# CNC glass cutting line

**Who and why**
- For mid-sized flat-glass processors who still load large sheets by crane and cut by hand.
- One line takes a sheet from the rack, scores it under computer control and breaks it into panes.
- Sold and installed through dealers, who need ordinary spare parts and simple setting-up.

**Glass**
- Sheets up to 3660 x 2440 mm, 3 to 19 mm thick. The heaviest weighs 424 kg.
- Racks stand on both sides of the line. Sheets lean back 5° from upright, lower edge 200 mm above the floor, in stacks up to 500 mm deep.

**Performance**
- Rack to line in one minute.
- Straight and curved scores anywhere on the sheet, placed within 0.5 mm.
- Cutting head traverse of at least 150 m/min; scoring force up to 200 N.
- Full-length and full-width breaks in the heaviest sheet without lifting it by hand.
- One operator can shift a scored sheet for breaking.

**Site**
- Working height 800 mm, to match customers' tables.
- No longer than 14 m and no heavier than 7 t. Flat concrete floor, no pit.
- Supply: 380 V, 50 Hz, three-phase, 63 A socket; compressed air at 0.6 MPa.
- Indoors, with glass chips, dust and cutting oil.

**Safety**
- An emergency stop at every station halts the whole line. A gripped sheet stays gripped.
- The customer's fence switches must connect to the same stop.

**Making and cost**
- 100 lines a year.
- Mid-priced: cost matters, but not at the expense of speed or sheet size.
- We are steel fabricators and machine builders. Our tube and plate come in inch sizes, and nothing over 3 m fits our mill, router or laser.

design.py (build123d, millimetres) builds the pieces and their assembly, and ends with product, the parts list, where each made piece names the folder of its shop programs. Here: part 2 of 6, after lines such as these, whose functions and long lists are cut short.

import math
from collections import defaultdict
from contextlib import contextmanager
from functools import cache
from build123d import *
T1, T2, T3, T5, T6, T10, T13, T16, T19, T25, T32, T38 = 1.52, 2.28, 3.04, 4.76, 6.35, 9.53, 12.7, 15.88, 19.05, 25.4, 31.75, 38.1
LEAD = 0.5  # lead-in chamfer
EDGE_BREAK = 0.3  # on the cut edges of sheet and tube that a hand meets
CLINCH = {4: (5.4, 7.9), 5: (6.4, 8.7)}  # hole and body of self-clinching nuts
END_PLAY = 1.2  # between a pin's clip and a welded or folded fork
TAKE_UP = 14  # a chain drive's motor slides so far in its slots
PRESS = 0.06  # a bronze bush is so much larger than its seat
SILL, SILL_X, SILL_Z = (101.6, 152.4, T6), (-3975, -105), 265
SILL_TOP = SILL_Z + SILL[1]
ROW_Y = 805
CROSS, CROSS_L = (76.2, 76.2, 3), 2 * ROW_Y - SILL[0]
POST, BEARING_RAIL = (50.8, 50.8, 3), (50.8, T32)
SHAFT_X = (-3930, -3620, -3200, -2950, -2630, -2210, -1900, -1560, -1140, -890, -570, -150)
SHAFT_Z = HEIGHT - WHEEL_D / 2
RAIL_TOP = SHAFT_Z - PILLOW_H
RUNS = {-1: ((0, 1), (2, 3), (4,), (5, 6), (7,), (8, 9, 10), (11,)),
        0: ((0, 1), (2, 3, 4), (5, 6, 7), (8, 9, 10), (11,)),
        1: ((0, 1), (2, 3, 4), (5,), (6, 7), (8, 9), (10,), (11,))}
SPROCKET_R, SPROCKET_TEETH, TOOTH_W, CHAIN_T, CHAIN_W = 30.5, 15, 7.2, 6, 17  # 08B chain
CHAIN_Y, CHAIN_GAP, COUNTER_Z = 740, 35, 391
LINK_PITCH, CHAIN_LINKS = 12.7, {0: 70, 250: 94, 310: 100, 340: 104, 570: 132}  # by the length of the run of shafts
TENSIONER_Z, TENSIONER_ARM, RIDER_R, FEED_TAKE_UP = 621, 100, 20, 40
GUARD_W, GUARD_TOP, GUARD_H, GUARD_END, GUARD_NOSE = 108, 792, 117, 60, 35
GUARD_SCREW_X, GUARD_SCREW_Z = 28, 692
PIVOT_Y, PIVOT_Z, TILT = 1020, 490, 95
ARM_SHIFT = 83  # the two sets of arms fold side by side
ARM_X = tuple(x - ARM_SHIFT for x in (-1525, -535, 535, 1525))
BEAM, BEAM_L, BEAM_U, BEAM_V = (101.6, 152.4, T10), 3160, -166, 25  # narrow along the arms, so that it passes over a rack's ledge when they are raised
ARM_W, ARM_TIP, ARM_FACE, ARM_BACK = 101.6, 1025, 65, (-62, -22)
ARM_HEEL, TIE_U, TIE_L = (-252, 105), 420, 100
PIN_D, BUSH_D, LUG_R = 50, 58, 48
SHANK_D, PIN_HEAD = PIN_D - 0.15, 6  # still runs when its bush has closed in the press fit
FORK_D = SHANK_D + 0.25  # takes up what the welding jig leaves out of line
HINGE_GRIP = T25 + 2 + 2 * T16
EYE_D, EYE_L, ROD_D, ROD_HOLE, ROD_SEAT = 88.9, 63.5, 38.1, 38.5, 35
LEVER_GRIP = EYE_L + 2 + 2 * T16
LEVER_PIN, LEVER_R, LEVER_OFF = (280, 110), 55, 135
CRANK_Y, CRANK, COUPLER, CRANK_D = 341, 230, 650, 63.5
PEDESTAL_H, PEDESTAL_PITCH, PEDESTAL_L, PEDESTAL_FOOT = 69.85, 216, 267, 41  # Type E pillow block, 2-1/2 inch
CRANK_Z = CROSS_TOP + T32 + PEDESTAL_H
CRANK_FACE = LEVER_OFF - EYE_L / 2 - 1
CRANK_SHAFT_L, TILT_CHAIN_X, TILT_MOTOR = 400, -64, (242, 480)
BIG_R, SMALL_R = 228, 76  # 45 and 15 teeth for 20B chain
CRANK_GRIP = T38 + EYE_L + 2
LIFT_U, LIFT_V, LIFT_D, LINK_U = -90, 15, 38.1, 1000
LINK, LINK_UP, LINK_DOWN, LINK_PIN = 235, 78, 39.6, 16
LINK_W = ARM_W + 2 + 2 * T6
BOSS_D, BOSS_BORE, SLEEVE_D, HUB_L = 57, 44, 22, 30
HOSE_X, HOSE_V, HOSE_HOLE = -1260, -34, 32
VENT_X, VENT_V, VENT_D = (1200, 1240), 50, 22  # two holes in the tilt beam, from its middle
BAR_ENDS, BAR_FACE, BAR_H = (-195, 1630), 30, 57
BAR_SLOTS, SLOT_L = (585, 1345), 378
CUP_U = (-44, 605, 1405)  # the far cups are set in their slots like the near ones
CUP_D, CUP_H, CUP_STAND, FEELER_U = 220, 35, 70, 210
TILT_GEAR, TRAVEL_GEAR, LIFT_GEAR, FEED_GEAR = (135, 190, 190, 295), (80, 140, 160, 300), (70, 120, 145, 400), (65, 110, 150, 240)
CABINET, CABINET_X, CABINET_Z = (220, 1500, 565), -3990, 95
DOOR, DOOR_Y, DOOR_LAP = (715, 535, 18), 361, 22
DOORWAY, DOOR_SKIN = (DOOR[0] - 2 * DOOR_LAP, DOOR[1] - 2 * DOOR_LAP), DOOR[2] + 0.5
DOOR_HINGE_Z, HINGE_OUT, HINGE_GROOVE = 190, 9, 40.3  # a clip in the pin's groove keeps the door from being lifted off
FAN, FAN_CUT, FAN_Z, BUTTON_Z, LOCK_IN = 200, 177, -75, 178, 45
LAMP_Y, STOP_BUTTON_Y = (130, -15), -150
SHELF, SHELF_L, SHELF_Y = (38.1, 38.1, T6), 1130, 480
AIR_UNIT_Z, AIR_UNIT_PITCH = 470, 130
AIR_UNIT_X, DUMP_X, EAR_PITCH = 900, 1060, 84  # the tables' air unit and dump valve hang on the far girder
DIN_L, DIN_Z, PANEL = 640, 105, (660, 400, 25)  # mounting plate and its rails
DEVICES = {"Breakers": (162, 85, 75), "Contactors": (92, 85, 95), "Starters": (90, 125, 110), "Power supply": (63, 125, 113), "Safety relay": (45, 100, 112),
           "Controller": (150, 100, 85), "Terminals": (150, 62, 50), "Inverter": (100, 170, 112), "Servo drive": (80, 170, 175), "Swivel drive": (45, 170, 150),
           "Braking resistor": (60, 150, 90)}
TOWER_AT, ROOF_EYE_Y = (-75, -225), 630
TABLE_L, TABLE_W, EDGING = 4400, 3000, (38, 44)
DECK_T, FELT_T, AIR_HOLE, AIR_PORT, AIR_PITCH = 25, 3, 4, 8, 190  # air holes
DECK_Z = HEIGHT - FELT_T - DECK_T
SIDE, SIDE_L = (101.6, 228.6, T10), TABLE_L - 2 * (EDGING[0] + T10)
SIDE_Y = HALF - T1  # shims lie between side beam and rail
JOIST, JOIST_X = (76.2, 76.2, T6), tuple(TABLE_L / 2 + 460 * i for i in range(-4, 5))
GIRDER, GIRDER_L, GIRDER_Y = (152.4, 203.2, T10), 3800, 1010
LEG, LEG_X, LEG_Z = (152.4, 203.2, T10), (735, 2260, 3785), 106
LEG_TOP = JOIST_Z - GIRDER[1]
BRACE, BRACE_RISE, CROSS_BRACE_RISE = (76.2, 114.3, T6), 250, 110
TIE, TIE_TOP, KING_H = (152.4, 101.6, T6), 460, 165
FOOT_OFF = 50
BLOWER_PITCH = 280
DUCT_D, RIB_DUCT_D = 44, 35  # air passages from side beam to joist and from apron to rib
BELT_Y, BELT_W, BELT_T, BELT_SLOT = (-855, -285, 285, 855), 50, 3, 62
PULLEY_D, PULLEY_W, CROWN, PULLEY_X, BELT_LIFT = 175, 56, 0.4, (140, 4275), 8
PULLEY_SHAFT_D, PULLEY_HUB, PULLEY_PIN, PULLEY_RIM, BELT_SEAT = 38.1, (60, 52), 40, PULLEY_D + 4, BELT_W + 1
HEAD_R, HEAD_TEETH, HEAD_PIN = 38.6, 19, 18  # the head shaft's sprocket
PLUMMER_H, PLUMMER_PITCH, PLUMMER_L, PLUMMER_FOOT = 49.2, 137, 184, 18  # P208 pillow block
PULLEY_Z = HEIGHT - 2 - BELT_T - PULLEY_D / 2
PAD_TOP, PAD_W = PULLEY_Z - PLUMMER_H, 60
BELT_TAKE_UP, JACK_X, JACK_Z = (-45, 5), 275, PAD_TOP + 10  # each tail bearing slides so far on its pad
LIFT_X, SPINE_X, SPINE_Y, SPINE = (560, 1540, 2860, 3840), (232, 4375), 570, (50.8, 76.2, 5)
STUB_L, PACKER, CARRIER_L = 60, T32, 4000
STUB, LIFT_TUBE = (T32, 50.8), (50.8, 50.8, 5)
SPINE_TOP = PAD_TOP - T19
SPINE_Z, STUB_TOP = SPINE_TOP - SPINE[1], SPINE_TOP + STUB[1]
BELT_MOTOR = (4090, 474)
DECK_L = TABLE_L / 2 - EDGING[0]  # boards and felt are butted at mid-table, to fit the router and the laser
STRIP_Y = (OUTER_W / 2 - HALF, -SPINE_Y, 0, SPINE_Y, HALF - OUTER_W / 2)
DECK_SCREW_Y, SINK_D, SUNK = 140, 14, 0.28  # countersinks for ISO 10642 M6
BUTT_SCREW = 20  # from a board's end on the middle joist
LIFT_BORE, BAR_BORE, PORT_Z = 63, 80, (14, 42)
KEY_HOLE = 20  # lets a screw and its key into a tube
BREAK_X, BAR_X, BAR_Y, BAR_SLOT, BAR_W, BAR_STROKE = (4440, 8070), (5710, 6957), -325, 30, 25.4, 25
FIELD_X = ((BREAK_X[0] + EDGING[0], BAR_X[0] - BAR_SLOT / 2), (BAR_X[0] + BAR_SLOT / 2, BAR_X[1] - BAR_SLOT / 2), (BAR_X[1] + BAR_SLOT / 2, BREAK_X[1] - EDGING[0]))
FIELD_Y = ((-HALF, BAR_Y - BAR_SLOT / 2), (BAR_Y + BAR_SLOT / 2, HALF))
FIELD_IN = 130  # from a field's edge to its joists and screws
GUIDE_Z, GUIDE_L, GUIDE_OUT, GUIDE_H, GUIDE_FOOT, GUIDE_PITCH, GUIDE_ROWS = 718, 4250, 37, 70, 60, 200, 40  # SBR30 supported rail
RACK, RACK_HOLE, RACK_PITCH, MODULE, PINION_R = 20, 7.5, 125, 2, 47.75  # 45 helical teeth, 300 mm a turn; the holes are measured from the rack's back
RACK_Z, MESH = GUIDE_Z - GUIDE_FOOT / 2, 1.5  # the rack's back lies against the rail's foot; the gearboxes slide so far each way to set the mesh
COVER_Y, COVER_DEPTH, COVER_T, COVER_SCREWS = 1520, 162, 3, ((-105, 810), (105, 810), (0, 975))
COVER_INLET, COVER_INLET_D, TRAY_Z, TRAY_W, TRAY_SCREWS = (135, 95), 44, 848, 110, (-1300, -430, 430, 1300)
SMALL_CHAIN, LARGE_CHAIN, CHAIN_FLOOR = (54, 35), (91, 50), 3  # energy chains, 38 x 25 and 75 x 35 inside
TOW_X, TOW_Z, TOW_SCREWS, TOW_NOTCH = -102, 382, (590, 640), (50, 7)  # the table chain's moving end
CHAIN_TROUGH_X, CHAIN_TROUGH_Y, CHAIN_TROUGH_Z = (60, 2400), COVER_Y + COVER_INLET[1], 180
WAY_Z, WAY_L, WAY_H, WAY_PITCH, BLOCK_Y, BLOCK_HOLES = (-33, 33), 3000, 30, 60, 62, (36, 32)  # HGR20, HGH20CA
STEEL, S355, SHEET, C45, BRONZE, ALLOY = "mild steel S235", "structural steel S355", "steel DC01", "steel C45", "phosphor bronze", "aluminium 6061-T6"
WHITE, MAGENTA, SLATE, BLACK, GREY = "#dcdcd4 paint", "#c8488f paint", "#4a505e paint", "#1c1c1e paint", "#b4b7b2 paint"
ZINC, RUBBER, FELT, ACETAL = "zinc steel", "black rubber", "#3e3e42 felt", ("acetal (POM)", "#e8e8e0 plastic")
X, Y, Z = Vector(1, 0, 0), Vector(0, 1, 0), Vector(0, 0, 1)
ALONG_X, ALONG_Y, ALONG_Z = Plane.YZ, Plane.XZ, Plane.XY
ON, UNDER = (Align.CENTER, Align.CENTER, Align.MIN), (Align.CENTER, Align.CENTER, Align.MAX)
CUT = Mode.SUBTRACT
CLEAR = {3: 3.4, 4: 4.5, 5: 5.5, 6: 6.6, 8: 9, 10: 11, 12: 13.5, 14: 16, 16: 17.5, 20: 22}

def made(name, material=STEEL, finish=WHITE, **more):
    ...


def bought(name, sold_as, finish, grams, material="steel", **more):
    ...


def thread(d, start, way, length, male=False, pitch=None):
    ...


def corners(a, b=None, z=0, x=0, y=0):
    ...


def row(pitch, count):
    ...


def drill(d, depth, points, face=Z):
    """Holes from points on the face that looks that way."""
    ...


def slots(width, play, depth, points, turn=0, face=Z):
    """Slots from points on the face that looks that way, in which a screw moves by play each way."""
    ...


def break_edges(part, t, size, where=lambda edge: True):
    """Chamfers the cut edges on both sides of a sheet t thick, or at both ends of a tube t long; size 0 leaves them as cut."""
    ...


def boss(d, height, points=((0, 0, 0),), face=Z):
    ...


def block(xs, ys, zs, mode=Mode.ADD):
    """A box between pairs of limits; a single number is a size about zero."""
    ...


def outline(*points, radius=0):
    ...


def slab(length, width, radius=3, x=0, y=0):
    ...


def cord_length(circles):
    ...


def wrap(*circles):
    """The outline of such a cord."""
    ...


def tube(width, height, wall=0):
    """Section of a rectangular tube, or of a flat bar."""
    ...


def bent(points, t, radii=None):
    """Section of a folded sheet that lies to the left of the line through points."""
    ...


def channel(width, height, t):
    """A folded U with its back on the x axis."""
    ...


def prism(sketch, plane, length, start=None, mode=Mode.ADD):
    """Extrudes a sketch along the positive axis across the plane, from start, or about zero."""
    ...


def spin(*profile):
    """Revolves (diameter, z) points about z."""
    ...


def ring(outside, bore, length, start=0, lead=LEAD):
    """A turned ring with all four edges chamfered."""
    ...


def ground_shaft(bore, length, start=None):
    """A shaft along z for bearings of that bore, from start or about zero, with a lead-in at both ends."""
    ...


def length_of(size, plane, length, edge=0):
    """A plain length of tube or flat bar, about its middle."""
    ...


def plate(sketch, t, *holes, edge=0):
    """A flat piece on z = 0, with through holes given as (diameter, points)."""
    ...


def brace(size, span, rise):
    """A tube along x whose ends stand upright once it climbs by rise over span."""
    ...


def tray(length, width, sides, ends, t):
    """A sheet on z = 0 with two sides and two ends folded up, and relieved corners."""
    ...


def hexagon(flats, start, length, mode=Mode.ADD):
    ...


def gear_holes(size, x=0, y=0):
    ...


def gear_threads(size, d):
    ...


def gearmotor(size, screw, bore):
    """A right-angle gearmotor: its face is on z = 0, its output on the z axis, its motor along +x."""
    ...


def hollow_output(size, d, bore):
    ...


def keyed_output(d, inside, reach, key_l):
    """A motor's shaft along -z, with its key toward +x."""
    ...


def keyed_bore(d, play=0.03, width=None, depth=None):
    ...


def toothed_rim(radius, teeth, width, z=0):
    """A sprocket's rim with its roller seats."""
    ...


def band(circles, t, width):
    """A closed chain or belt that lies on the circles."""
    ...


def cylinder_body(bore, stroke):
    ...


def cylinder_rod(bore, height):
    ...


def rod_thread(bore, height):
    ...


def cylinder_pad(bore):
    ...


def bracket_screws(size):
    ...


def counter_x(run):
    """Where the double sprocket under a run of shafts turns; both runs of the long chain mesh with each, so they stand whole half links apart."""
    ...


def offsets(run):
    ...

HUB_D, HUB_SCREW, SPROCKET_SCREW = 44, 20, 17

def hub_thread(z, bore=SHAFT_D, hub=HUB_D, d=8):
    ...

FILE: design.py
@bought("Motor sprocket", "double sprocket 08B-1, 15 teeth, keyed bore 25", "blackened steel", 520, threads=hub_thread(CHAIN_GAP / 2, 25))
def make_motor_sprocket():
    with BuildPart() as part:
        for z in (0, CHAIN_GAP):
            toothed_rim(SPROCKET_R, SPROCKET_TEETH, TOOTH_W, z)
        boss(HUB_D, CHAIN_GAP)
        keyed_bore(25)
        drill(8, HUB_D / 2, [(0, HUB_D / 2, CHAIN_GAP / 2)], Y)
    return part.part


@bought("Shoulder screw", "shoulder screw ISO 7379 20 x 60, M16", "blackened steel", 250, threads=[thread(16, (0, 0, 0), -Z, 22, True)])
def make_shoulder_screw():
    with BuildPart() as part:
        spin((0, -22), (16, -22), (16, 0), (20, 0), (20, 60), (30, 60), (30, 74), (0, 74))
        hexagon(10, 66, 8, CUT)
    return part.part


@bought("Chain tensioner", "rubber-sprung chain tensioner, arm 100, 135 N, with polyethylene rider", GREY, 450, threads=[thread(8, (0, 0, 0), Z, 18)])
def make_chain_tensioner():
    with BuildPart() as part:  # wound up against the chain before its screw is tightened
        boss(45, 22)
        prism(wrap((0, 0, 20), (TENSIONER_ARM, 0, 14)), ALONG_Z, 5, 22)
        boss(2 * RIDER_R, 24, [(TENSIONER_ARM, 0, 27)])
        drill(8, 18, [(0, 0, 0)], -Z)
    return part.part


def chain_way(run, swing):
    """From a double sprocket, at the origin, up round a run of shafts and back over a tensioner that has swung so far from plumb."""
    tops = sorted({SHAFT_X[i] - counter_x(run) for i in (run[0], run[-1])}, reverse=True)
    rider = Vector(tops[-1], TENSIONER_Z - COUNTER_Z) - Y.rotate(Axis.Z, swing) * TENSIONER_ARM
    return [(0, 0, SPROCKET_R), *[(x, SHAFT_Z - COUNTER_Z, SPROCKET_R) for x in tops], (rider.X, rider.Y, RIDER_R if swing < 0 else -RIDER_R - CHAIN_T)]


def tensioner_swing(run):
    """Where a new chain comes taut: the slack span of a single shaft is pressed outward, the others inward."""
    length = (CHAIN_LINKS[offsets(run)[-1]] - SPROCKET_TEETH) * LINK_PITCH + 2 * math.pi * SPROCKET_R
    swings = range(100, 0, -1) if len(run) > 1 else range(-30, 0)
    return next(swing for swing in swings if cord_length(chain_way(run, swing)) <= length)


def wheel_chain(run):
    return band(chain_way(run, tensioner_swing(run)), CHAIN_T, CHAIN_W)


@bought("Wheel chain 0", f"roller chain 08B-1, {CHAIN_LINKS[0]} links", "blackened steel", 615)
def make_wheel_chain_0():
    return wheel_chain((11,))


@bought("Wheel chain 250", f"roller chain 08B-1, {CHAIN_LINKS[250]} links", "blackened steel", 825)
def make_wheel_chain_250():
    return wheel_chain((8, 9))


@bought("Wheel chain 310", f"roller chain 08B-1, {CHAIN_LINKS[310]} links", "blackened steel", 880)
def make_wheel_chain_310():
    return wheel_chain((0, 1))


@bought("Wheel chain 340", f"roller chain 08B-1, {CHAIN_LINKS[340]} links", "blackened steel", 915)
def make_wheel_chain_340():
    return wheel_chain((6, 7))


@bought("Wheel chain 570", f"roller chain 08B-1, {CHAIN_LINKS[570]} links", "blackened steel", 1160)
def make_wheel_chain_570():
    return wheel_chain((2, 3, 4))


@bought("Long chain", "roller chain 08B-1, 586 links", "blackened steel", 5150)
def make_long_chain():
    return band([(0, 0, SPROCKET_R), (counter_x(RUNS[1][-1]) - counter_x(RUNS[1][0]), 0, SPROCKET_R)], CHAIN_T, CHAIN_W)


FEED_UNIT = "geared motor 380 V 1.1 kW 20:1"
FEED_REACH = 70


@bought("Feed gearmotor", FEED_UNIT, GREY, 17000, threads=gear_threads(FEED_GEAR, 8))
def make_feed_gearmotor():
    return gearmotor(FEED_GEAR, 8, 25)


@bought("Feed output", FEED_UNIT, "steel", 700)
def make_feed_output():
    return keyed_output(25, FEED_GEAR[1], FEED_REACH, 40)


def slotted_plate(sketch, t, shaft, size, screw, turn=0, take_up=TAKE_UP):
    """A gearmotor's plate, with slots in which its chain is tightened."""
    with BuildPart() as part:
        extrude(sketch, t, dir=Z)
        slots(shaft, take_up / 2, t, [(0, 0, t)], turn)
        slots(CLEAR[screw], take_up / 2, t, [(x, y, t) for x, y, _ in gear_holes(size)], turn)
    return part.part


@made("Feed motor plate")
def make_feed_motor_plate():
    return slotted_plate(slab(SHAFT_X[1] - SHAFT_X[0] - CROSS[0], 180, y=-20), T10, 32, FEED_GEAR, 8, take_up=FEED_TAKE_UP)


def guard(run, edge, nose=0):
    """Drawn with its top down; it is screwed on by the side toward -y."""
    xs = [x - offsets(run)[-1] / 2 - nose / 2 for x in offsets(run)]
    with BuildPart() as part:
        tray(xs[-1] - xs[0] + 2 * GUARD_END + nose, GUARD_W, GUARD_H, GUARD_TOP - RAIL_TOP - 4, T1)
        for x in xs:
            prism(wrap((x, GUARD_TOP - SHAFT_Z, 16), (x, 2 * GUARD_H, 16)), ALONG_Y, 2 * GUARD_W, mode=CUT)
        break_edges(part, T1, edge, lambda e: e.bounding_box().min.Z > 4 * T1)  # rims and shaft notches
        drill(CLEAR[5], T1, [(x, -GUARD_W / 2, GUARD_TOP - GUARD_SCREW_Z) for x in (xs[0] - GUARD_SCREW_X, xs[-1] + GUARD_SCREW_X)], -Y)
    return part.part


@made("Long guard", SHEET)
def make_long_guard(edge=EDGE_BREAK):
    return guard((2, 3, 4), edge)


@made("Middle guard", SHEET)
def make_middle_guard(edge=EDGE_BREAK):
    return guard((6, 7), edge)


@made("Short guard", SHEET)
def make_short_guard(edge=EDGE_BREAK):
    return guard((8, 9), edge)


@made("Bearing guard", SHEET)
def make_bearing_guard(edge=EDGE_BREAK):
    return guard((4,), edge, GUARD_NOSE)


# ---------------------------------------------------------------- loader: tilt drives


@made("Pedestal pad")
def make_pedestal_pad():
    return plate(slab(72, PEDESTAL_L + 70), T32, (16, [(0, y) for y in row(PEDESTAL_PITCH, 2)]))


@made("Pedestal stop")
def make_pedestal_stop():
    """Takes the coupler's thrust off the pillow block's screws."""
    return length_of((T25, T19), ALONG_X, 60)


@made("Tilt motor plate", S355)
def make_tilt_motor_plate():
    low = SILL_Z + 10 - TILT_MOTOR[1]
    return slotted_plate(slab(280, 140 - low, 10, y=(140 + low) / 2), T16, 80, TILT_GEAR, 16)


TILT_UNIT = "geared motor 380 V 2.2 kW 200:1 with brake, encoder and end cams"


@bought("Tilt gearmotor", TILT_UNIT, WHITE, 88000, threads=gear_threads(TILT_GEAR, 16))
def make_tilt_gearmotor():
    return gearmotor(TILT_GEAR, 16, 60)


@bought("Tilt output", TILT_UNIT, "steel", 7500)
def make_tilt_output():
    return keyed_output(60, TILT_GEAR[1], CROSS[0] / 2 + T16 - TILT_CHAIN_X + 12, 60)


@bought("Tilt pinion", "sprocket 20B-1, 15 teeth, keyed bore 60", "blackened steel", 3800, threads=hub_thread(32, 60, 100, 10))
def make_tilt_pinion():
    with BuildPart() as part:
        toothed_rim(SMALL_R, 15, 18)
        boss(100, 46)
        keyed_bore(60)
        drill(10, 50, [(0, 50, 32)], Y)
    return part.part


@bought("Crank sprocket", "sprocket 20B-1, 45 teeth, with keyless cone clamp for 63.5, 7 kN m", "blackened steel", 27000)
def make_crank_sprocket():
    with BuildPart() as part:
        toothed_rim(BIG_R, 45, 18)
        boss(150, 62)
        boss(95, 72)
        Hole(CRANK_D / 2)
    return part.part


@bought("Tilt chain", "roller chain 20B-1, 68 links", "blackened steel", 8200)
def make_tilt_chain():
    return band([(0, 0, BIG_R), (CRANK_Y + TILT_MOTOR[0], TILT_MOTOR[1] - CRANK_Z, SMALL_R)], 13, 41)


CRANK_SEAT = SHANK_D - 0.08
CIRCLIP, E_CLIP = (47, 2.15), (12, 1.35)  # grooves to DIN 471 and DIN 6799


@made("Crank shaft", "alloy steel 42CrMo4", ZINC)
def make_crank_shaft():
    """Of quenched and tempered bar, which yields at 650 MPa; the drive's peak bends it to 365."""
    with BuildPart() as part:
        ground_shaft(CRANK_D, CRANK_SHAFT_L, CRANK_FACE - 6 - CRANK_SHAFT_L)
    return part.part


@made("Crank", S355, ZINC)
def make_crank():
    return plate(wrap((0, 0, 62), (CRANK, 0, 50)), T38, (CRANK_D + 0.1, [(0, 0)]), (CRANK_SEAT, [(CRANK, 0)]))


@made("Coupler rod", S355)
def make_coupler_rod():
    with BuildPart() as part:
        Cylinder(ROD_D / 2, COUPLER - 2 * ROD_SEAT)
    return part.part


@made("Coupler eye", S355)
def make_coupler_eye():
    with BuildPart() as part:
        ring(EYE_D, BUSH_D, EYE_L, -EYE_L / 2, 1)
        drill(ROD_HOLE, EYE_D / 2 - ROD_SEAT, [(EYE_D / 2, 0, 0)], X)
    return part.part


def bush(outside, bore, length):
    with BuildPart() as part:
        ring(outside + PRESS, bore, length, -length / 2)
    return part.part


@made("Eye bush", BRONZE, "bronze")
def make_eye_bush():
    return bush(BUSH_D, PIN_D, EYE_L)


@made("Hinge bush", BRONZE, "bronze")
def make_hinge_bush():
    return bush(BUSH_D, PIN_D, T25)


def headed_pin(d, grip, head, groove):
    """The head (diameter, height) stands on z = 0; the clip's groove (diameter, width) starts a little past the grip."""
    a = -grip - END_PLAY
    b = a - groove[1]
    with BuildPart() as part:
        spin((0, head[1]), (head[0] - 1, head[1]), (head[0], head[1] - LEAD), (head[0], 0), (d, 0), (d, a), (groove[0], a), (groove[0], b), (d, b),
             (d, b - 4), (d - 2, b - 5), (0, b - 5))
    return part.part


def greased_pin(grip):
    with BuildPart() as part:
        add(headed_pin(SHANK_D, grip, (60, PIN_HEAD), CIRCLIP))
        drill(6, 9, [(0, 0, PIN_HEAD)])
        drill(5, PIN_HEAD + grip / 2 + 2, [(0, 0, PIN_HEAD)])
        with Locations((0, 0, -grip / 2 - 2)):
            Cone(0, 2.5, 1.5, align=UNDER, mode=CUT)
        drill(3, SHANK_D / 2, [(SHANK_D / 2, 0, 3 - grip / 2)], X)
    return part.part


@made("Hinge pin", "alloy steel 42CrMo4", ZINC)
def make_hinge_pin():
    return greased_pin(HINGE_GRIP)


@made("Coupler pin", "alloy steel 42CrMo4", ZINC)
def make_coupler_pin():
    return greased_pin(LEVER_GRIP)


@made("Crank pin", "alloy steel 42CrMo4", ZINC)
def make_crank_pin():
    return greased_pin(CRANK_GRIP)


@made("Link pin", C45, ZINC)
def make_link_pin():
    return headed_pin(LINK_PIN - 0.08, LINK_W, (24, 4), E_CLIP)


@made("Hinge bracket", S355)
def make_hinge_bracket():
    face, top = PIVOT_Y - ROW_Y - SILL[0] / 2, SILL_TOP - PIVOT_Z
    with BuildPart() as part:
        extrude(wrap((0, 0, LUG_R), (face - 12, top - 62, 0), (face + 90, top - 62, 0), (face + 90, top + 25, 0)), T16, dir=Z)
        block((face, face + 100), (top - 70, top), (0, T16), CUT)  # sits on the sill's corner
        Hole(FORK_D / 2)
    return part.part


# ---------------------------------------------------------------- loader: tilt frames and cup bars


@made("Tilt beam", S355)
def make_tilt_beam():
    """It is also the duct for the hoses and the feelers' leads."""
    with BuildPart() as part:
        prism(tube(*BEAM), ALONG_X, BEAM_L)
        drill(HOSE_HOLE, BEAM[2], [(x + ARM_SHIFT, BEAM[0] / 2, HOSE_V - BEAM_V + BEAM[1] / 2) for x in (*ARM_X, HOSE_X)], Y)
        drill(VENT_D, BEAM[2], [(x, BEAM[0] / 2, VENT_V) for x in VENT_X], Y)
    return part.part


@made("Beam cap")
def make_beam_cap():
    return plate(slab(BEAM[0] - 4, BEAM[1] - 4, 6), T3)


@made("Hinge lug", S355)
def make_hinge_lug():
    """It ends flush with the beam's top, and the weld fills the flare of that corner, so that the top wall takes the hinge's pull."""
    with BuildPart() as part:
        extrude(wrap((0, 0, LUG_R), (BEAM_U, BEAM_V, 0), (BEAM_U, BEAM_V - BEAM[1] + 9, 0)), T25, dir=Z)
        slots(LIFT_D + 10, LUG_R, T25, [(LIFT_U, LIFT_V + LUG_R, T25)], 90)  # an open notch for the lift shaft
        Hole(BUSH_D / 2)
    return part.part


LEVER_KNEE = (-25, 170)


@made("Lever plate", S355)
def make_lever_plate(edge=EDGE_BREAK):
    with BuildPart() as part:
        extrude(wrap((*LEVER_PIN, LEVER_R), (*LEVER_KNEE, 0), (ARM_HEEL[0], BEAM_V + 20, 0), (ARM_HEEL[0], -90, 0), (BEAM_U, -90, 0)), T16, dir=Z)
        block((ARM_HEEL[0], BEAM_U), (-90, BEAM_V), (0, T16), CUT)  # sits on the beam's corner
        drill(LIFT_D + 10, T16, [(LIFT_U, LIFT_V, T16)])
        break_edges(part, T16, edge)
        drill(FORK_D, T16, [(*LEVER_PIN, T16)])
    return part.part


@made("Lever web")
def make_lever_web():
    """Closes the lever toward the glass."""
    with BuildPart() as part:
        prism(bent([(LEVER_PIN[0] - 75, LEVER_KNEE[1] - 8), (LEVER_KNEE[0], LEVER_KNEE[1] - 4), (ARM_HEEL[0] + 4, BEAM_V + 18)], T6), ALONG_Z, EYE_L + 2)
    return part.part


ARM_RUN = Vector(0, ARM_TIP - BEAM_U, ARM_BACK[1] - ARM_BACK[0])


@made("Arm cheek", S355)
def make_arm_cheek(edge=EDGE_BREAK):
    """Two cheeks and a back make a tapering channel, open toward the cup bar; the cheeks reach on over the beam."""
    return plate(outline((BEAM_U, ARM_BACK[0]), (ARM_TIP, ARM_BACK[1]), (ARM_TIP, ARM_FACE - 20), (ARM_TIP - 20, ARM_FACE), (BEAM_U + 22, ARM_FACE),
                         (BEAM_U + 22, ARM_HEEL[1]), (BEAM_U, ARM_HEEL[1]), (ARM_HEEL[0], BEAM_V + 10), (ARM_HEEL[0], BEAM_V), (BEAM_U, BEAM_V)), T5,
                 (BOSS_D + 0.3, [(LIFT_U, LIFT_V)]), (SLEEVE_D, [(LINK_U, LIFT_V)]), edge=edge)


@made("Arm back", S355)
def make_arm_back():
    return plate(slab(ARM_W - 2 * T5, ARM_RUN.Y, 1), T5)


@made("Arm tie")
def make_arm_tie():
    return plate(slab(ARM_W - 2 * T5, TIE_L, 1), T5)


@made("Heel plate")
def make_heel_plate():
    return plate(slab(ARM_W - 2 * T5, 105, 1), T5)


@made("Shaft boss", S355)
def make_shaft_boss():
    """The four of a frame are bored in line after welding, like its hinge lugs."""
    with BuildPart() as part:
        ring(BOSS_D, BOSS_BORE, ARM_W, -ARM_W / 2)
        drill(6, BOSS_D / 2, [(0, BOSS_D / 2, 0)], Y)
    return part.part


@made("Shaft bush", BRONZE, "bronze")
def make_shaft_bush():
    with BuildPart() as part:
        add(bush(BOSS_BORE, LIFT_D + 0.2, 90))
        drill(5, BOSS_BORE, [(0, BOSS_BORE, 0)], Y)  # lies under the grease nipple
    return part.part


@made("Link sleeve", BRONZE, "bronze")
def make_link_sleeve():
    return bush(SLEEVE_D, LINK_PIN, ARM_W)


HUB_X = (LINK_W + HUB_L) / 2


@made("Lift shaft", "alloy steel 42CrMo4", "steel")
def make_lift_shaft():
    with BuildPart() as part:
        ground_shaft(LIFT_D, ARM_X[-1] - ARM_X[0] + LINK_W + HUB_L + 8, ARM_X[0] - LINK_W / 2 - 4)
        drill(10, LIFT_D, [(LIFT_D / 2, 0, x + HUB_X) for x in ARM_X], X)
    return part.part


def link(root_r, root_hole, web_from, height):
    """Two cheeks along x, with pivots along z, joined by a web on the side toward -y."""
    with BuildPart() as part:
        prism(bent([(0, LINK_W / 2), (-height, LINK_W / 2), (-height, -LINK_W / 2), (0, -LINK_W / 2)], T6), ALONG_X, LINK - 35 - web_from, web_from)
        for z in (-LINK_W / 2, LINK_W / 2 - T6):
            prism(wrap((0, 0, root_r), (LINK, 0, 20)), ALONG_Z, T6, z)
        drill(root_hole, LINK_W, [(0, 0, LINK_W / 2)])
        drill(LINK_PIN, LINK_W, [(LINK, 0, LINK_W / 2)])
    return part.part


@made("Lift lever")
def make_lift_lever():
    return link(36, LIFT_D + 0.4, 142, 48)


@made("Upper link")
def make_upper_link():
    return link(24, LINK_PIN, 50, 44)


@made("Lever hub", S355)
def make_lever_hub():
    with BuildPart() as part:
        ring(60, LIFT_D + 0.1, HUB_L, -HUB_L / 2)
        drill(10, 60, [(30, 0, 0)], X)
    return part.part


@made("Lift motor plate")
def make_lift_motor_plate():
    """It spans the beam's whole face, and is welded into the flares of both corners."""
    back, low = BEAM_U - LIFT_U, BEAM_V - BEAM[1] - LIFT_V
    return plate(outline((back, low), (back + 30, low), (68, -68), (68, 68), (back, 68), radius=3), T10, (LIFT_D + 8, [(0, 0)]), (CLEAR[10], gear_holes(LIFT_GEAR)))


LIFT_UNIT = "geared motor 380 V 0.75 kW 1200:1 with worm and planetary stages, brake, encoder, end cams and shrink-disc clamp"


@bought("Lift gearmotor", LIFT_UNIT, WHITE, 32000, threads=gear_threads(LIFT_GEAR, 10))
def make_lift_gearmotor():
    return gearmotor(LIFT_GEAR, 10, 55)


@bought("Lift output", LIFT_UNIT, "steel", 1800)
def make_lift_output():
    return hollow_output(LIFT_GEAR, 55, LIFT_D)


@made("Cup bar", S355, MAGENTA)
def make_cup_bar(edge=EDGE_BREAK):
    """A channel about its lower pin, with slots in which two of the cups are set."""
    back, tip = BAR_FACE - BAR_H, BAR_ENDS[1]
    with BuildPart() as part:
        prism(bent([(ARM_W / 2, back), (ARM_W / 2, BAR_FACE), (-ARM_W / 2, BAR_FACE), (-ARM_W / 2, back)], T5, [9, 9]), ALONG_Y, tip - BAR_ENDS[0], BAR_ENDS[0])
        prism(outline((tip - 70, back), (tip, back), (tip, back + 25)), ALONG_X, ARM_W, mode=CUT)
        with BuildSketch(Plane.XY.offset(BAR_FACE)):
            with Locations(*[(0, u) for u in BAR_SLOTS]):
                SlotOverall(SLOT_L, CLEAR[20], rotation=90)
            with Locations((0, CUP_U[0]), (0, FEELER_U)):
                Circle(CLEAR[20] / 2)
        extrude(amount=-T5, mode=CUT)
        break_edges(part, T5, edge)
        drill(SLEEVE_D, ARM_W, [(ARM_W / 2, u, 0) for u in (0, LINK_U - LIFT_U)], X)
    return part.part


@bought("Cup stem", "sprung swivel cup stem M20, G1/4 port with shut-off valve", ZINC, 420,
        threads=[thread(20, (0, 0, 0), -Z, 32, True), thread(16, (0, 0, CUP_STAND), Z, 16, True)])
def make_cup_stem():
    with BuildPart() as part:
        spin((6, -45), (13, -45), (13, -32), (20, -32), (20, 0), (42, 0), (42, 8), (28, 8), (28, CUP_STAND - 12), (44, CUP_STAND - 12), (44, CUP_STAND),
             (16, CUP_STAND), (16, CUP_STAND + 20), (6, CUP_STAND + 20))
    return part.part


@bought("Suction cup", "suction cup 220, nitrile lip on an aluminium plate", RUBBER, 900, "aluminium", threads=[thread(16, (0, 0, 0), Z, 16)])
def make_suction_cup():
    with BuildPart() as part:
        spin((16, 0), (150, 0), (172, 6), (176, 18), (CUP_D, CUP_H - 3), (CUP_D, CUP_H), (CUP_D - 12, CUP_H), (160, 22), (152, 16), (60, 16), (56, 20), (40, 20), (36, 16), (16, 16))
    return part.part


@bought("Feeler", "sprung plunger switch M20, 24 V, with nylon pad", "#aeb2b6 plastic", 260, threads=[thread(20, (0, 0, 0), -Z, 32, True)])
def make_feeler():
    with BuildPart() as part:
        spin((0, -40), (20, -40), (20, 0), (34, 0), (34, 10), (14, 10), (14, 94), (52, 94), (52, 106), (44, 111), (0, 111))
    return part.part


# ---------------------------------------------------------------- loader: vacuum unit

VACUUM_Y = {"Vacuum pump": -480, "Valve block": -170, "Vacuum tank": 220}
VACUUM_PITCH = 190


@made("Vacuum shelf")
def make_vacuum_shelf():
    return plate(slab(SHAFT_X[1] - SHAFT_X[0], 160), T6, (CLEAR[8], [(x, 0) for x in row(VACUUM_PITCH, 2)]))


def footplate(width, pitch=VACUUM_PITCH):
    block(pitch + 26, width, (0, 6))
    drill(CLEAR[8], 6, [(x, 0, 6) for x in row(pitch, 2)])


@bought("Vacuum pump", "rotary vane vacuum pump 380 V 0.75 kW with filter and check valve", GREY, 19000)
def make_vacuum_pump():
    with BuildPart() as part:
        footplate(140)
        block(150, (-60, 150), (6, 170))
        boss(140, 170, [(0, -60, 90)], -Y)
        boss(70, 60, [(0, 90, 170)])
    return part.part


@bought("Vacuum tank", "vacuum tank 5 l", WHITE, 4000)
def make_vacuum_tank():
    with BuildPart() as part:
        boss(160, 270)
        fillet(part.edges().sort_by(Axis.Z)[-1], 45)
        footplate(150)
    return part.part


@bought("Valve block", "latching vacuum valves and sprung-shut blow-off valves 24 V 8 W, with vacuum switch and battery-fed horn", "aluminium", 1900, "aluminium")
def make_valve_block():
    with BuildPart() as part:
        footplate(80)
        block(150, 70, (6, 60))
        boss(36, 55, [(x, 0, 60) for x in row(48, 3)])
        boss(40, 25, [(45, -35, 33)], -Y)  # horn
    return part.part


# ---------------------------------------------------------------- loader: cabinet


@made("Shelf hanger")
def make_shelf_hanger():
    return length_of(SHELF, ALONG_Z, SILL_Z - CABINET_Z)


SHELF_X = (CABINET_X - CABINET[0] + 10, SHAFT_X[0] + 30)
CABINET_SCREW_X = (CABINET_X - 185, CABINET_X - 60)


@made("Shelf arm")
def make_shelf_arm():
    with BuildPart() as part:
        prism(tube(*SHELF), ALONG_X, SHELF_X[1] - SHELF_X[0])
        drill(6, SHELF[2], [(x - sum(SHELF_X) / 2, 0, SHELF[1] / 2) for x in CABINET_SCREW_X])
    return part.part


@made("Shelf bar")
def make_shelf_bar():
    return length_of(SHELF, ALONG_Y, SHELF_L)


# One gland for each cable, along the cabinet's back
GLAND_Y = {"far tilt": -570, "far lift": -430, "near tilt": -360, "near lift": -255, "travel": -150, "earth": 125, "link": 170, "pump": 215, "valves": 260,
           "near cams": 305, "far cams": 350, "near feelers": 395, "far feelers": 440, "wheels": 540}
SUPPLY_GLAND_Y, GLAND_Z = 75, 52


@made("Cabinet shell", SHEET, SLATE)
def make_cabinet_shell():
    """Floor, back and roof; the back's lower edge is on the y axis."""
    depth, width, height = CABINET
    with BuildPart() as part:
        prism(bent([(-depth, 0), (0, 0), (0, height), (-depth, height)], T1), ALONG_Y, width - 2 * T2)
        drill(CLEAR[6], T1, [(x - CABINET_X, y, T1) for x in CABINET_SCREW_X for y in row(2 * SHELF_Y, 2)])
        drill(20.5, T1, [(0, y, GLAND_Z) for y in GLAND_Y.values()], X)
        drill(25.5, T1, [(0, SUPPLY_GLAND_Y, GLAND_Z)], X)
        drill(22.3, T1, [(*TOWER_AT, height)])
    return part.part


@made("Lifting eye", SHEET, SLATE)
def make_lifting_eye():
    return plate(wrap((0, 20, 20), (-55, 0, 0), (55, 0, 0)), T3, (22, [(0, 20)]))


def gland(d, bore):
    with BuildPart() as part:  # its seal, which closes on the cable, is not drawn
        spin((0, -10), (d, -10), (d, 0), (d + 2, 0), (d + 2, 20), (d - 4, 26), (0, 26))
        for start, height in ((0, 5), (9, 9)):
            hexagon(d + 4, start, height)
        Hole(bore / 2)
    return part.part


def gland_nut(d):
    with BuildPart() as part:
        hexagon(d + 7, 0, 6)
        Hole(d / 2)
    return part.part


@bought("Cable gland", "cable gland M20 x 1.5, IP68, for cables of 6 to 13", "#9a9a96 plastic", 12, "PA6", threads=[thread(20, (0, 0, 0), -Z, 10, True, 1.5)])
def make_cable_gland():
    return gland(20, 13)


@bought("Gland nut", "lock nut M20 x 1.5 for a cable gland", "#9a9a96 plastic", 2, "PA6", threads=[thread(20, (0, 0, 0), Z, 6, pitch=1.5)])
def make_gland_nut():
    return gland_nut(20)


@bought("Supply gland", "cable gland M25 x 1.5, IP68, for cables of 10 to 17", "#9a9a96 plastic", 18, "PA6", threads=[thread(25, (0, 0, 0), -Z, 10, True, 1.5)])
def make_supply_gland():
    return gland(25, 17)


@bought("Supply gland nut", "lock nut M25 x 1.5 for a cable gland", "#9a9a96 plastic", 3, "PA6", threads=[thread(25, (0, 0, 0), Z, 6, pitch=1.5)])
def make_supply_gland_nut():
    return gland_nut(25)


def grommet(hole, wall):
    with BuildPart() as part:
        spin((hole - 4, -wall - 3), (hole + 2, -wall - 3), (hole + 2, -wall), (hole, -wall), (hole, 0), (hole + 7, 0), (hole + 7, 3), (hole - 4, 3))
    return part.part


@bought("Grommet", "rubber cable grommet for a 44 hole", RUBBER, 10, "rubber")
def make_grommet():
    return grommet(COVER_INLET_D, COVER_T)


@bought("Beam grommet", "rubber cable grommet for a 32 hole", RUBBER, 7, "rubber")
def make_beam_grommet():
    return grommet(HOSE_HOLE, BEAM[2])


def cabinet_end(height, count, length):
    with BuildSketch() as sketch:
        add(slab(CABINET[0], CABINET[2], 2, y=CABINET[2] / 2))
        with Locations((0, height)), GridLocations(0, 26, 1, count):
            SlotOverall(length, 8, mode=CUT)  # louvres as plain slots
    return sketch.sketch


@made("Far end wall", SHEET, SLATE)
def make_far_end_wall(edge=EDGE_BREAK):
    return plate(cabinet_end(CABINET[2] / 2, 18, 160), T2, edge=edge)


@made("Near end wall", SHEET, SLATE)
def make_near_end_wall(edge=EDGE_BREAK):
    return plate(cabinet_end(170, 9, 110), T2, (CLINCH[5][0], [(x, AIR_UNIT_Z) for x in row(AIR_UNIT_PITCH, 2)]), edge=edge)


@made("Cabinet front", SHEET, SLATE)
def make_cabinet_front(edge=EDGE_BREAK):
    with BuildPart() as part:
        with BuildSketch():
            RectangleRounded(*CABINET[1:], 2)
            with GridLocations(2 * DOOR_Y, 0, 2, 1):
                RectangleRounded(*DOORWAY, 6, mode=CUT)
        extrude(amount=T2)
        break_edges(part, T2, edge)
    return part.part


def door(side, controls):
    """Seen from inside: its face is on z = 0, and its hinge toward x on that side."""
    with BuildPart() as part:
        tray(*DOOR, DOOR[2], T1)
        block(FAN_CUT, (FAN_Z - FAN_CUT / 2, FAN_Z + FAN_CUT / 2), (0, T1), CUT)
        drill(22.3, T1, [(x, BUTTON_Z, T1) for x in controls] + [(side * (LOCK_IN - DOOR[0] / 2), 0, T1)])  # IEC 60947-5-1 holes
    return part.part


@made("Lamp door", SHEET, SLATE)
def make_lamp_door():
    return door(1, (*LAMP_Y, STOP_BUTTON_Y))


@made("Switch door", SHEET, SLATE)
def make_switch_door():
    return door(-1, (0,))

@bought("Hinge post", "weld-on hinge 80 with grooved through pin", SLATE, 50, "mild steel S235")
def make_hinge_post():
    a, b = HINGE_GROOVE, HINGE_GROOVE + 0.75
    with BuildPart() as part:
        Cylinder(7, 40, align=UNDER)
        block((0, DOOR_SKIN), 6, (-40, 0))
        spin((0, 0), (8, 0), (8, a), (6, a), (6, b), (8, b), (8, b + 2), (6, b + 3), (0, b + 3))
    return part.part


@bought("Hinge cap", "weld-on hinge 80 with grooved through pin", SLATE, 40, "mild steel S235")
def make_hinge_cap():
    with BuildPart() as part:
        boss(14, 40)
        block((0, 14), 2 * HINGE_OUT, (0.5, 40))
        Hole(4.05)
    return part.part


def panel_barrel(length, wall=T1):
    """What a 22 mm device has behind the sheet."""
    boss(22, length, face=-Z)  # without its contact blocks
    boss(23.3, 4, [(0, 0, -wall)], -Z)


@bought("Lock body", "quarter-turn cam lock", "chrome", 40, "zinc")
def make_lock_body():
    with BuildPart() as part:
        boss(30, 5)
        panel_barrel(DOOR[2])
        Hole(6.05)
    return part.part


@bought("Lock cam", "quarter-turn cam lock", "chrome", 30)
def make_lock_cam():
    behind = DOOR_SKIN + T2
    with BuildPart() as part:
        boss(12, behind + 5, [(0, 0, -behind)])
        block(8, 8, (5, 13))
        block((-9, 36), 18, (-behind - 3, -behind))
    return part.part


@bought("Pilot lamp", "pilot lamp 22 mm 24 V, green", "#1f8a4c plastic", 25, "PC")
def make_pilot_lamp():
    with BuildPart() as part:
        spin((0, 0), (30, 0), (30, 8), (22, 15), (0, 15))
        panel_barrel(45)
    return part.part


@bought("Stop button", "emergency stop button 22 mm, two break contacts", "#c0203a plastic", 70, "PC")
def make_stop_button():
    with BuildPart() as part:
        spin((0, 0), (30, 0), (30, 16), (56, 18), (56, 28), (40, 35), (0, 35))
        panel_barrel(55)
    return part.part


def main_switch(wall):
    with BuildPart() as part:
        extrude(slab(66, 66, 6), 8)
        block(14, 54, (8, 32))
        panel_barrel(60, wall)
    return part.part


@bought("Main switch", "main switch 380 V 40 A, lockable, for a 22 mm hole", "#3a5f9e plastic", 160, "PC")
def make_main_switch():
    return main_switch(T1)


@bought("Supply switch", "main switch 380 V 63 A, lockable, for a 22 mm hole", "#3a5f9e plastic", 180, "PC")
def make_supply_switch():
    return main_switch(T2)


@bought("Signal tower", "signal tower 24 V, three lamps, on a folding foot", "#d8d8d4 plastic", 420, "PC")
def make_signal_tower():
    """Folded down."""
    with BuildPart() as part:
        boss(56, 8)
        block(30, 26, (8, 58))
        boss(20, 150, [(0, 0, 45)], Y)
        boss(60, 100, [(0, 150, 45)], Y)
        boss(54, 160, [(0, 250, 45)], Y)
        boss(60, 48, [(0, 310 + y, 45) for y in row(54, 3)], Y)
        panel_barrel(14)
    return part.part


@bought("Mains plug", "mains plug IEC 60309 380 V 63 A, three phases, neutral and earth", "#b8282c plastic", 800, "PA6")
def make_mains_plug():
    with BuildPart() as part:
        spin((0, 0), (40, 0), (46, 45), (72, 80), (80, 170), (100, 170), (100, 190), (69.5, 190), (69.5, 255), (62, 255), (62, 195), (0, 195))
        with Locations((0, 0, 195)), PolarLocations(18, 5):
            Cylinder(4, 55, align=ON)
    return part.part


@bought("Air plug", "air quick-coupling plug 7.2 for a 12 mm hose", "brass", 40, "brass")
def make_air_plug():
    with BuildPart() as part:
        spin((7.2, 0), (26, 0), (26, 26), (12, 26), (12, 40), (10, 42), (10, 46), (7.2, 46))
    return part.part


@bought("Filter fan", "filter fan 24 V 8 W, 200 square, snap-in", "#b4b4ae plastic", 700, "ABS")
def make_filter_fan():
    with BuildPart() as part:
        extrude(slab(FAN, FAN, 6), 7)
        block(FAN_CUT - 0.4, FAN_CUT - 0.4, (-25, 0))
        block(FAN_CUT + 1, 40, (-T1 - 3, -T1))
        boss(130, 55, face=-Z)
        for y in row(18, 9):
            block(165, (y - 3, y + 3), (3, 7), CUT)
    return part.part


@bought("Air unit", "air filter, regulator and lubricator G1/2 with shut-off valve", "#d8d8d8 plastic", 1100, "aluminium")
def make_air_unit():
    with BuildPart() as part:
        block(AIR_UNIT_PITCH + 20, (-60, 12), (0, 3))
        block(140, (-62, -14), (3, 62))
        boss(52, 110, [(x, -62, 34) for x in row(76, 2)], -Y)
        boss(36, 40, [(-38, -14, 36)], Y)
        boss(40, 16, [(-38, -38, 62)])
        drill(CLEAR[5], 3, [(x, 0, 3) for x in row(AIR_UNIT_PITCH, 2)])
    return part.part


def ears(height):
    block(EAR_PITCH + 14, height, (0, 4))
    drill(CLEAR[5], 4, [(x, 0, 4) for x in row(EAR_PITCH, 2)])


@bought("Dump valve", "two-channel safety exhaust valve G1/2 with soft start, solenoids 24 V 4 W", "aluminium", 900, "aluminium")
def make_dump_valve():
    with BuildPart() as part:
        ears(24)
        block(66, (-62, 30), (0, 62))
        boss(30, 50, [(0, -62, 32)], -Y)  # silencer
    return part.part


@made("Mounting plate", SHEET, GREY)
def make_mounting_plate():
    """Its face is on z = 0, its legs toward +z."""
    with BuildPart() as part:
        prism(channel(PANEL[1], PANEL[2], T2), ALONG_X, PANEL[0])
        drill(CLINCH[5][0], T2, corners(DIN_L - 30, 2 * DIN_Z, T2))
    return part.part


@bought("DIN rail", "top-hat rail EN 60715 35 x 7.5", ZINC, 290)
def make_din_rail():
    with BuildPart() as part:
        block(DIN_L, 27, (0, 7.5))
        block(DIN_L, 35, (6.5, 7.5))
        block(DIN_L, 25, (1, 7.5), CUT)
        drill(CLEAR[5], 1, [(x, 0, 1) for x in row(DIN_L - 30, 2)])
    return part.part


def rail_device(width, height, depth):
    """A case with stepped terminal rows, clipped over the rail's lips."""
    with BuildPart() as part:
        block(width, height, (3, 0.7 * depth))
        block(width, 0.6 * height, (3, depth))
        block(width, 34, (3, 7.5), CUT)
        block(width, 35.1, (6.45, 7.5), CUT)
    return part.part


@bought("Breakers", "circuit breakers 380 V, three of three poles, rail clip", "#e0e0dc plastic", 1050, "PA6")
def make_breakers():
    return rail_device(*DEVICES["Breakers"])


@bought("Contactors", "two safety contactors 380 V 32 A, coil 24 V, rail clip", "#55585c plastic", 1100, "PA6")
def make_contactors():
    return rail_device(*DEVICES["Contactors"])


@bought("Starters", "two motor starters 380 V with overload and short-circuit release, coil 24 V, rail clip", "#55585c plastic", 1300, "PA6")
def make_starters():
    return rail_device(*DEVICES["Starters"])


@bought("Power supply", "power supply 380 V to 24 V 10 A, rail clip", "aluminium", 1000, "PA6")
def make_power_supply():
    return rail_device(*DEVICES["Power supply"])


@bought("Safety relay", "two-channel safety relay 24 V with instant contacts and contacts delayed by 0.5 s, rail clip", "#e8c020 plastic", 250, "PA6")
def make_safety_relay():
    return rail_device(*DEVICES["Safety relay"])


@bought("Controller", "modular PLC and motion controller 24 V, rail clip", "#33363a plastic", 900, "PA6")
def make_controller():
    return rail_device(*DEVICES["Controller"])


@bought("Terminals", "terminal blocks 380 V 63 A with earth terminals, rail clip", "#9a9a96 plastic", 600, "PA6")
def make_terminals():
    return rail_device(*DEVICES["Terminals"])


@bought("Inverter", "inverter 380 V 3 kW with braking chopper, brake output, quick stop and safe torque off, rail clip", "#2c2e32 plastic", 1500, "PA6")
def make_inverter():
    return rail_device(*DEVICES["Inverter"])


@bought("Servo drive", "servo drive 380 V 1.5 kW with built-in braking resistor, brake output, quick stop and safe torque off, rail clip", "#2c2e32 plastic", 1700, "PA6")
def make_servo_drive():
    return rail_device(*DEVICES["Servo drive"])


@bought("Swivel drive", "servo drive 220 V 100 W, single phase, with quick stop and safe torque off, rail clip", "#2c2e32 plastic", 800, "PA6")
def make_swivel_drive():
    return rail_device(*DEVICES["Swivel drive"])


@bought("Braking resistor", "caged braking resistor 150 ohm for 12 kJ a minute, with thermal cut-out, rail clip", "aluminium", 700, "aluminium")
def make_braking_resistor():
    return rail_device(*DEVICES["Braking resistor"])


# ---------------------------------------------------------------- scoring table


@made("Leg")
def make_leg():
    return length_of(LEG, ALONG_Z, LEG_TOP - LEG_Z)


@made("Foot plate")
def make_foot_plate(edge=EDGE_BREAK):
    return plate(slab(LEG[0] - 6, LEG[1] - 6, 12), T25, (24, [(0, FOOT_OFF)]), edge=edge)


BRACE_SPAN, CROSS_SPAN = LEG_X[1] - LEG_X[0] - LEG[0], GIRDER_Y - (LEG[1] + TIE[1]) / 2


@made("Long brace")
def make_long_brace():
    return brace(BRACE, BRACE_SPAN, BRACE_RISE)


@made("Cross brace")
def make_cross_brace():
    return brace(BRACE, CROSS_SPAN, CROSS_BRACE_RISE)


@made("Cross tie")
def make_cross_tie():
    return length_of(TIE, ALONG_Y, 2 * GIRDER_Y - LEG[1])


@made("King post")
def make_king_post(edge=EDGE_BREAK):
    return length_of(TIE, ALONG_Z, KING_H, edge=edge)


@made("Girder")
def make_girder(edge=EDGE_BREAK):
    with BuildPart() as part:
        prism(tube(*GIRDER), ALONG_X, GIRDER_L)
        break_edges(part, GIRDER_L, edge)
        for middle, pitch in ((AIR_UNIT_X, AIR_UNIT_PITCH), (DUMP_X, EAR_PITCH)):
            drill(5, GIRDER[2], [(middle + x, GIRDER[0] / 2, 0) for x in row(pitch, 2)], Y)
    return part.part


def joist(screws, ports):
    """It carries the deck and leads air to the deck's holes."""
    with BuildPart() as part:
        prism(tube(*JOIST), ALONG_Y, 2 * (SIDE_Y - SIDE[0]))
        for d, xs, pitch in ((6, screws, 2 * DECK_SCREW_Y), (AIR_PORT, ports, AIR_PITCH)):
            for x in xs:
                drill(d, JOIST[2], [(x, y + dy, JOIST[1] / 2) for y in STRIP_Y for dy in row(pitch, 2)])
    return part.part


@made("Joist")
def make_joist():
    return joist([0], [0])


@made("Middle joist")
def make_middle_joist():
    return joist(row(2 * BUTT_SCREW, 2), [])


RACK_SCREWS, BEAM_RACK_SCREWS, WAY_SCREWS = (row(pitch, length // pitch) for pitch, length in ((RACK_PITCH, GUIDE_L), (RACK_PITCH, WAY_L), (WAY_PITCH, WAY_L)))
GUIDE_SCREWS = [(x, z) for x in row(GUIDE_PITCH, GUIDE_L // GUIDE_PITCH) for z in row(GUIDE_ROWS, 2)]
SIDE_THREADS = [(x, GUIDE_Z + z) for x, z in GUIDE_SCREWS] + [(x, RACK_Z - RACK_HOLE) for x in RACK_SCREWS]
SPIGOT_X = -700  # where the blower's hose enters the far beam


def side_beam(inlet):
    """Its guide face looks toward -y, and is drilled and tapped in a level line once the frame is welded."""
    w, h, wall = SIDE
    middle = DECK_Z - h / 2
    with BuildPart() as part:
        prism(tube(w, h, wall), ALONG_X, SIDE_L)
        drill(6, wall, [(x, -w / 2, z - middle) for x, z in SIDE_THREADS], -Y)
        drill(DUCT_D, wall, [(x - TABLE_L / 2, w / 2, (h - JOIST[1]) / 2) for x in JOIST_X], Y)
        if inlet:
            drill(DUCT_D, wall, [(SPIGOT_X, 0, -h / 2)], -Z)
    return part.part


@made("Side beam", finish=GREY)
def make_side_beam():
    return side_beam(False)


@made("Far side beam", finish=GREY)
def make_far_side_beam():
    return side_beam(True)


@made("Side cap", finish=GREY)
def make_side_cap():
    """Closes a side beam and carries the bridge's buffer, which is at the origin."""
    inner, top = -GUIDE_OUT - T1 - SIDE[0], DECK_Z - GUIDE_Z
    low = top - SIDE[1]
    return plate(outline((inner, low), (-GUIDE_OUT, low), (-GUIDE_OUT, -45), (18, -25), (18, 30), (-GUIDE_OUT, 30), (-GUIDE_OUT, top), (inner, top), radius=3), T10, (8, [(0, 0)]))


@made("Drip strip", finish=GREY)
def make_drip_strip():
    return length_of((76.2, T6), ALONG_X, SIDE_L)


@made("Spigot", finish=GREY)
def make_spigot():
    with BuildPart() as part:
        Cylinder(25.4, 50, align=ON)
        Hole(22.4)
    return part.part


@made("Cylinder pad")
def make_cylinder_pad():
    return cylinder_pad(LIFT_BORE)


TROUGH_ARM_Y = (GIRDER_Y + LEG[1] / 2, CHAIN_TROUGH_Y + LARGE_CHAIN[0] / 2)


@made("Trough arm", finish=BLACK)
def make_trough_arm():
    return length_of(POST, ALONG_Y, TROUGH_ARM_Y[1] - TROUGH_ARM_Y[0])


@made("Chain trough", SHEET, BLACK)
def make_chain_trough(edge=EDGE_BREAK):
    with BuildPart() as part:
        prism(channel(LARGE_CHAIN[0] + 16, LARGE_CHAIN[1], T2), ALONG_X, CHAIN_TROUGH_X[1] - CHAIN_TROUGH_X[0], CHAIN_TROUGH_X[0])
        break_edges(part, T2, edge)
        drill(CLEAR[6], T2, [(TABLE_L / 2 + TOW_X, y, T2) for _, y in bracket_screws(LARGE_CHAIN)])
    return part.part


@made("Blower shelf")
def make_blower_shelf(edge=EDGE_BREAK):
    return plate(slab(330, 490, y=-145), T6, (CLEAR[8], [(x, 0) for x in row(BLOWER_PITCH, 2)]), edge=edge)


@bought("Blower", "side-channel blower 380 V 3 kW with dump valve, on rubber mounts", SLATE, 38000, "aluminium")
def make_blower():
    with BuildPart() as part:
        footplate(180, BLOWER_PITCH)
        block(150, 150, (6, 130))
        boss(165, 270, [(0, 130, 175)], -Y)
        boss(330, 110, [(0, 130, 175)], Y)
        boss(50, 200, [(0, 185, 295)], -X)
    return part.part


LIFT_CYLINDER_H = SPINE_Z - TIE_TOP - T13
LIFT_CYLINDER, BAR_CYLINDER = (f"compact pneumatic cylinder ISO 21287 {bore} x {stroke} with extended rod and solenoid valve 24 V"
                               for bore, stroke in ((LIFT_BORE, BELT_LIFT), (BAR_BORE, BAR_STROKE)))


@bought("Lift cylinder", LIFT_CYLINDER, "aluminium", 900, "aluminium")
def make_lift_cylinder():
    return cylinder_body(LIFT_BORE, BELT_LIFT)


@bought("Lift rod", LIFT_CYLINDER, "chrome", 300, threads=rod_thread(LIFT_BORE, LIFT_CYLINDER_H))
def make_lift_rod():
    return cylinder_rod(LIFT_BORE, LIFT_CYLINDER_H)


@made("Spine")
def make_spine():
    with BuildPart() as part:
        prism(tube(*SPINE), ALONG_X, SPINE_X[1] - SPINE_X[0], SPINE_X[0])
        for d, depth in ((CLEAR[10], SPINE[1]), (KEY_HOLE, SPINE[2])):
            drill(d, depth, [(x, 0, SPINE[1] / 2) for x in LEG_X])
    return part.part


@made("Stub")
def make_stub():
    """A cross tube is screwed to it; with the spine, it passes under the joists."""
    with BuildPart() as part:
        Box(STUB_L, *STUB, align=UNDER)
        drill(10, 22, [(0, 0, 0)])
    return part.part


@made("Lift shim", "stainless steel 304", "stainless steel")
def make_lift_shim():
    return plate(slab(STUB_L, STUB[0]), T3, (CLEAR[10], [(0, 0)]))  # a pack of leaves that sets the sunk belts 2 under the felt; drawn as one


@made("Head pad")
def make_head_pad():
    return plate(slab(2 * (SPINE_X[1] - PULLEY_X[1]), PAD_W), T19, (14, [(x, 0) for x in row(PLUMMER_PITCH, 2)]))


@made("Tail pad")
def make_tail_pad(edge=EDGE_BREAK):
    """About the tail shaft, whose bearing slides on it to tension and track the belts."""
    with BuildPart() as part:
        extrude(slab(JACK_X, PAD_W, x=JACK_X / 2 - PULLEY_X[0]), T19)
        break_edges(part, T19, edge)
        slots(CLEAR[14], (BELT_TAKE_UP[1] - BELT_TAKE_UP[0]) / 2, T19, [(x + sum(BELT_TAKE_UP) / 2, 0, T19) for x in row(PLUMMER_PITCH, 2)])
    return part.part


@made("Jack lug")
def make_jack_lug():
    with BuildPart() as part:
        block(T32, (SPINE_TOP - JACK_Z, 17), (0, T16))
        Hole(6)
    return part.part


@made("Lift tube")
def make_lift_tube():
    with BuildPart() as part:
        prism(tube(*LIFT_TUBE), ALONG_Y, 2 * BELT_Y[3] + 80)
        for d, depth in ((CLEAR[10], LIFT_TUBE[1]), (KEY_HOLE, LIFT_TUBE[2])):
            drill(d, depth, [(0, y, LIFT_TUBE[1] / 2) for y in row(2 * SPINE_Y, 2)])
    return part.part


@made("Packer")
def make_packer():
    return length_of((38.1, PACKER), ALONG_Y, 38)


@made("Belt carrier")
def make_belt_carrier():
    return length_of((50.8, T19), ALONG_X, CARRIER_L)


BELT_CHAIN_Y = SPINE_Y - SPINE[0] / 2 + 4 - FEED_REACH


PULLEY_PINS = [y + math.copysign(PULLEY_PIN, y) for y in BELT_Y]


def pulley_shaft(pins):
    with BuildPart() as part:
        ground_shaft(PULLEY_SHAFT_D, 2 * BELT_Y[3] + 120)
        drill(10, PULLEY_SHAFT_D, [(0, PULLEY_SHAFT_D / 2, z) for z in pins], Y)
    return part.part


@made("Pulley shaft", C45, "chrome")
def make_pulley_shaft():
    return pulley_shaft(PULLEY_PINS)


@made("Head shaft", C45, "chrome")
def make_head_shaft():
    return pulley_shaft([*PULLEY_PINS, BELT_CHAIN_Y + HEAD_PIN])


@bought("Head sprocket", "sprocket 08B-1, 19 teeth, bore 38.1, cross-drilled 10", "blackened steel", 480)
def make_head_sprocket():
    with BuildPart() as part:
        toothed_rim(HEAD_R, HEAD_TEETH, TOOTH_W)
        boss(PULLEY_HUB[0], HEAD_PIN + 12)
        Hole(PULLEY_SHAFT_D / 2)
        drill(10, PULLEY_HUB[0], [(0, PULLEY_HUB[0] / 2, HEAD_PIN)], Y)
    return part.part


PULLEY_BORE = PULLEY_SHAFT_D + 0.05


@made("Belt pulley", ALLOY, "aluminium")
def make_belt_pulley():
    """Crowned, so that the belt keeps to its middle and off the flanges."""
    bore, edge, side, seat, (hub, end) = PULLEY_BORE, PULLEY_D - 2 * CROWN, PULLEY_W / 2, BELT_SEAT / 2, PULLEY_HUB
    half = [(PULLEY_D, seat / 3), (edge, seat - 3), (edge, seat), (PULLEY_RIM, seat), (PULLEY_RIM, side)]
    with BuildPart() as part:
        spin((bore + 2, -side), *[(d, -z) for d, z in half[::-1]], *half, (hub, side), (hub, end - 1), (hub - 2, end), (bore, end), (bore, 1 - side))
        drill(10, hub, [(0, hub / 2, PULLEY_PIN)], Y)
    return part.part


@bought("Table belt", "polyurethane flat belt 50 x 3 with polyester cords and fabric back, spliced endless in place", "#e0a8c4 plastic", 1600, "TPU")
def make_table_belt():
    return band([(0, 0, PULLEY_D / 2), (PULLEY_X[1] - PULLEY_X[0], 0, PULLEY_D / 2)], BELT_T, BELT_W)


@made("Belt motor plate")
def make_belt_motor_plate():
    top = SPINE_TOP - 10 - BELT_MOTOR[1]
    return slotted_plate(slab(140, top + 70, 6, y=(top - 70) / 2), T10, 32, FEED_GEAR, 8, 90)


@bought("Belt chain", "roller chain 08B-1, 64 links", "blackened steel", 570)
def make_belt_chain():
    return band([(0, 0, SPROCKET_R), (PULLEY_X[1] - BELT_MOTOR[0], PULLEY_Z - BELT_MOTOR[1], HEAD_R)], CHAIN_T, CHAIN_W)


def strip(width):
    """A scoring deck panel about its middle: size, screws and air holes."""
    joists = [x - EDGING[0] - DECK_L / 2 for x in JOIST_X[:4]]
    screws = [(x, y) for x in (*joists, DECK_L / 2 - BUTT_SCREW) for y in row(2 * DECK_SCREW_Y, 2)]
    return (DECK_L, width), screws, [(x, y) for x in joists for y in row(AIR_PITCH, 2)]


def field(i, j):
    """A breakout deck field about its middle: size, screws and air holes."""
    length, width = FIELD_X[i][1] - FIELD_X[i][0], FIELD_Y[j][1] - FIELD_Y[j][0]
    ribs = row(length / 2 - FIELD_IN, 3)
    return (length, width), [(x, y) for x in ribs for y in row(width - 2 * FIELD_IN, 2)], [(x, y) for x in ribs for y in row(AIR_PITCH, 4 + 4 * j)]
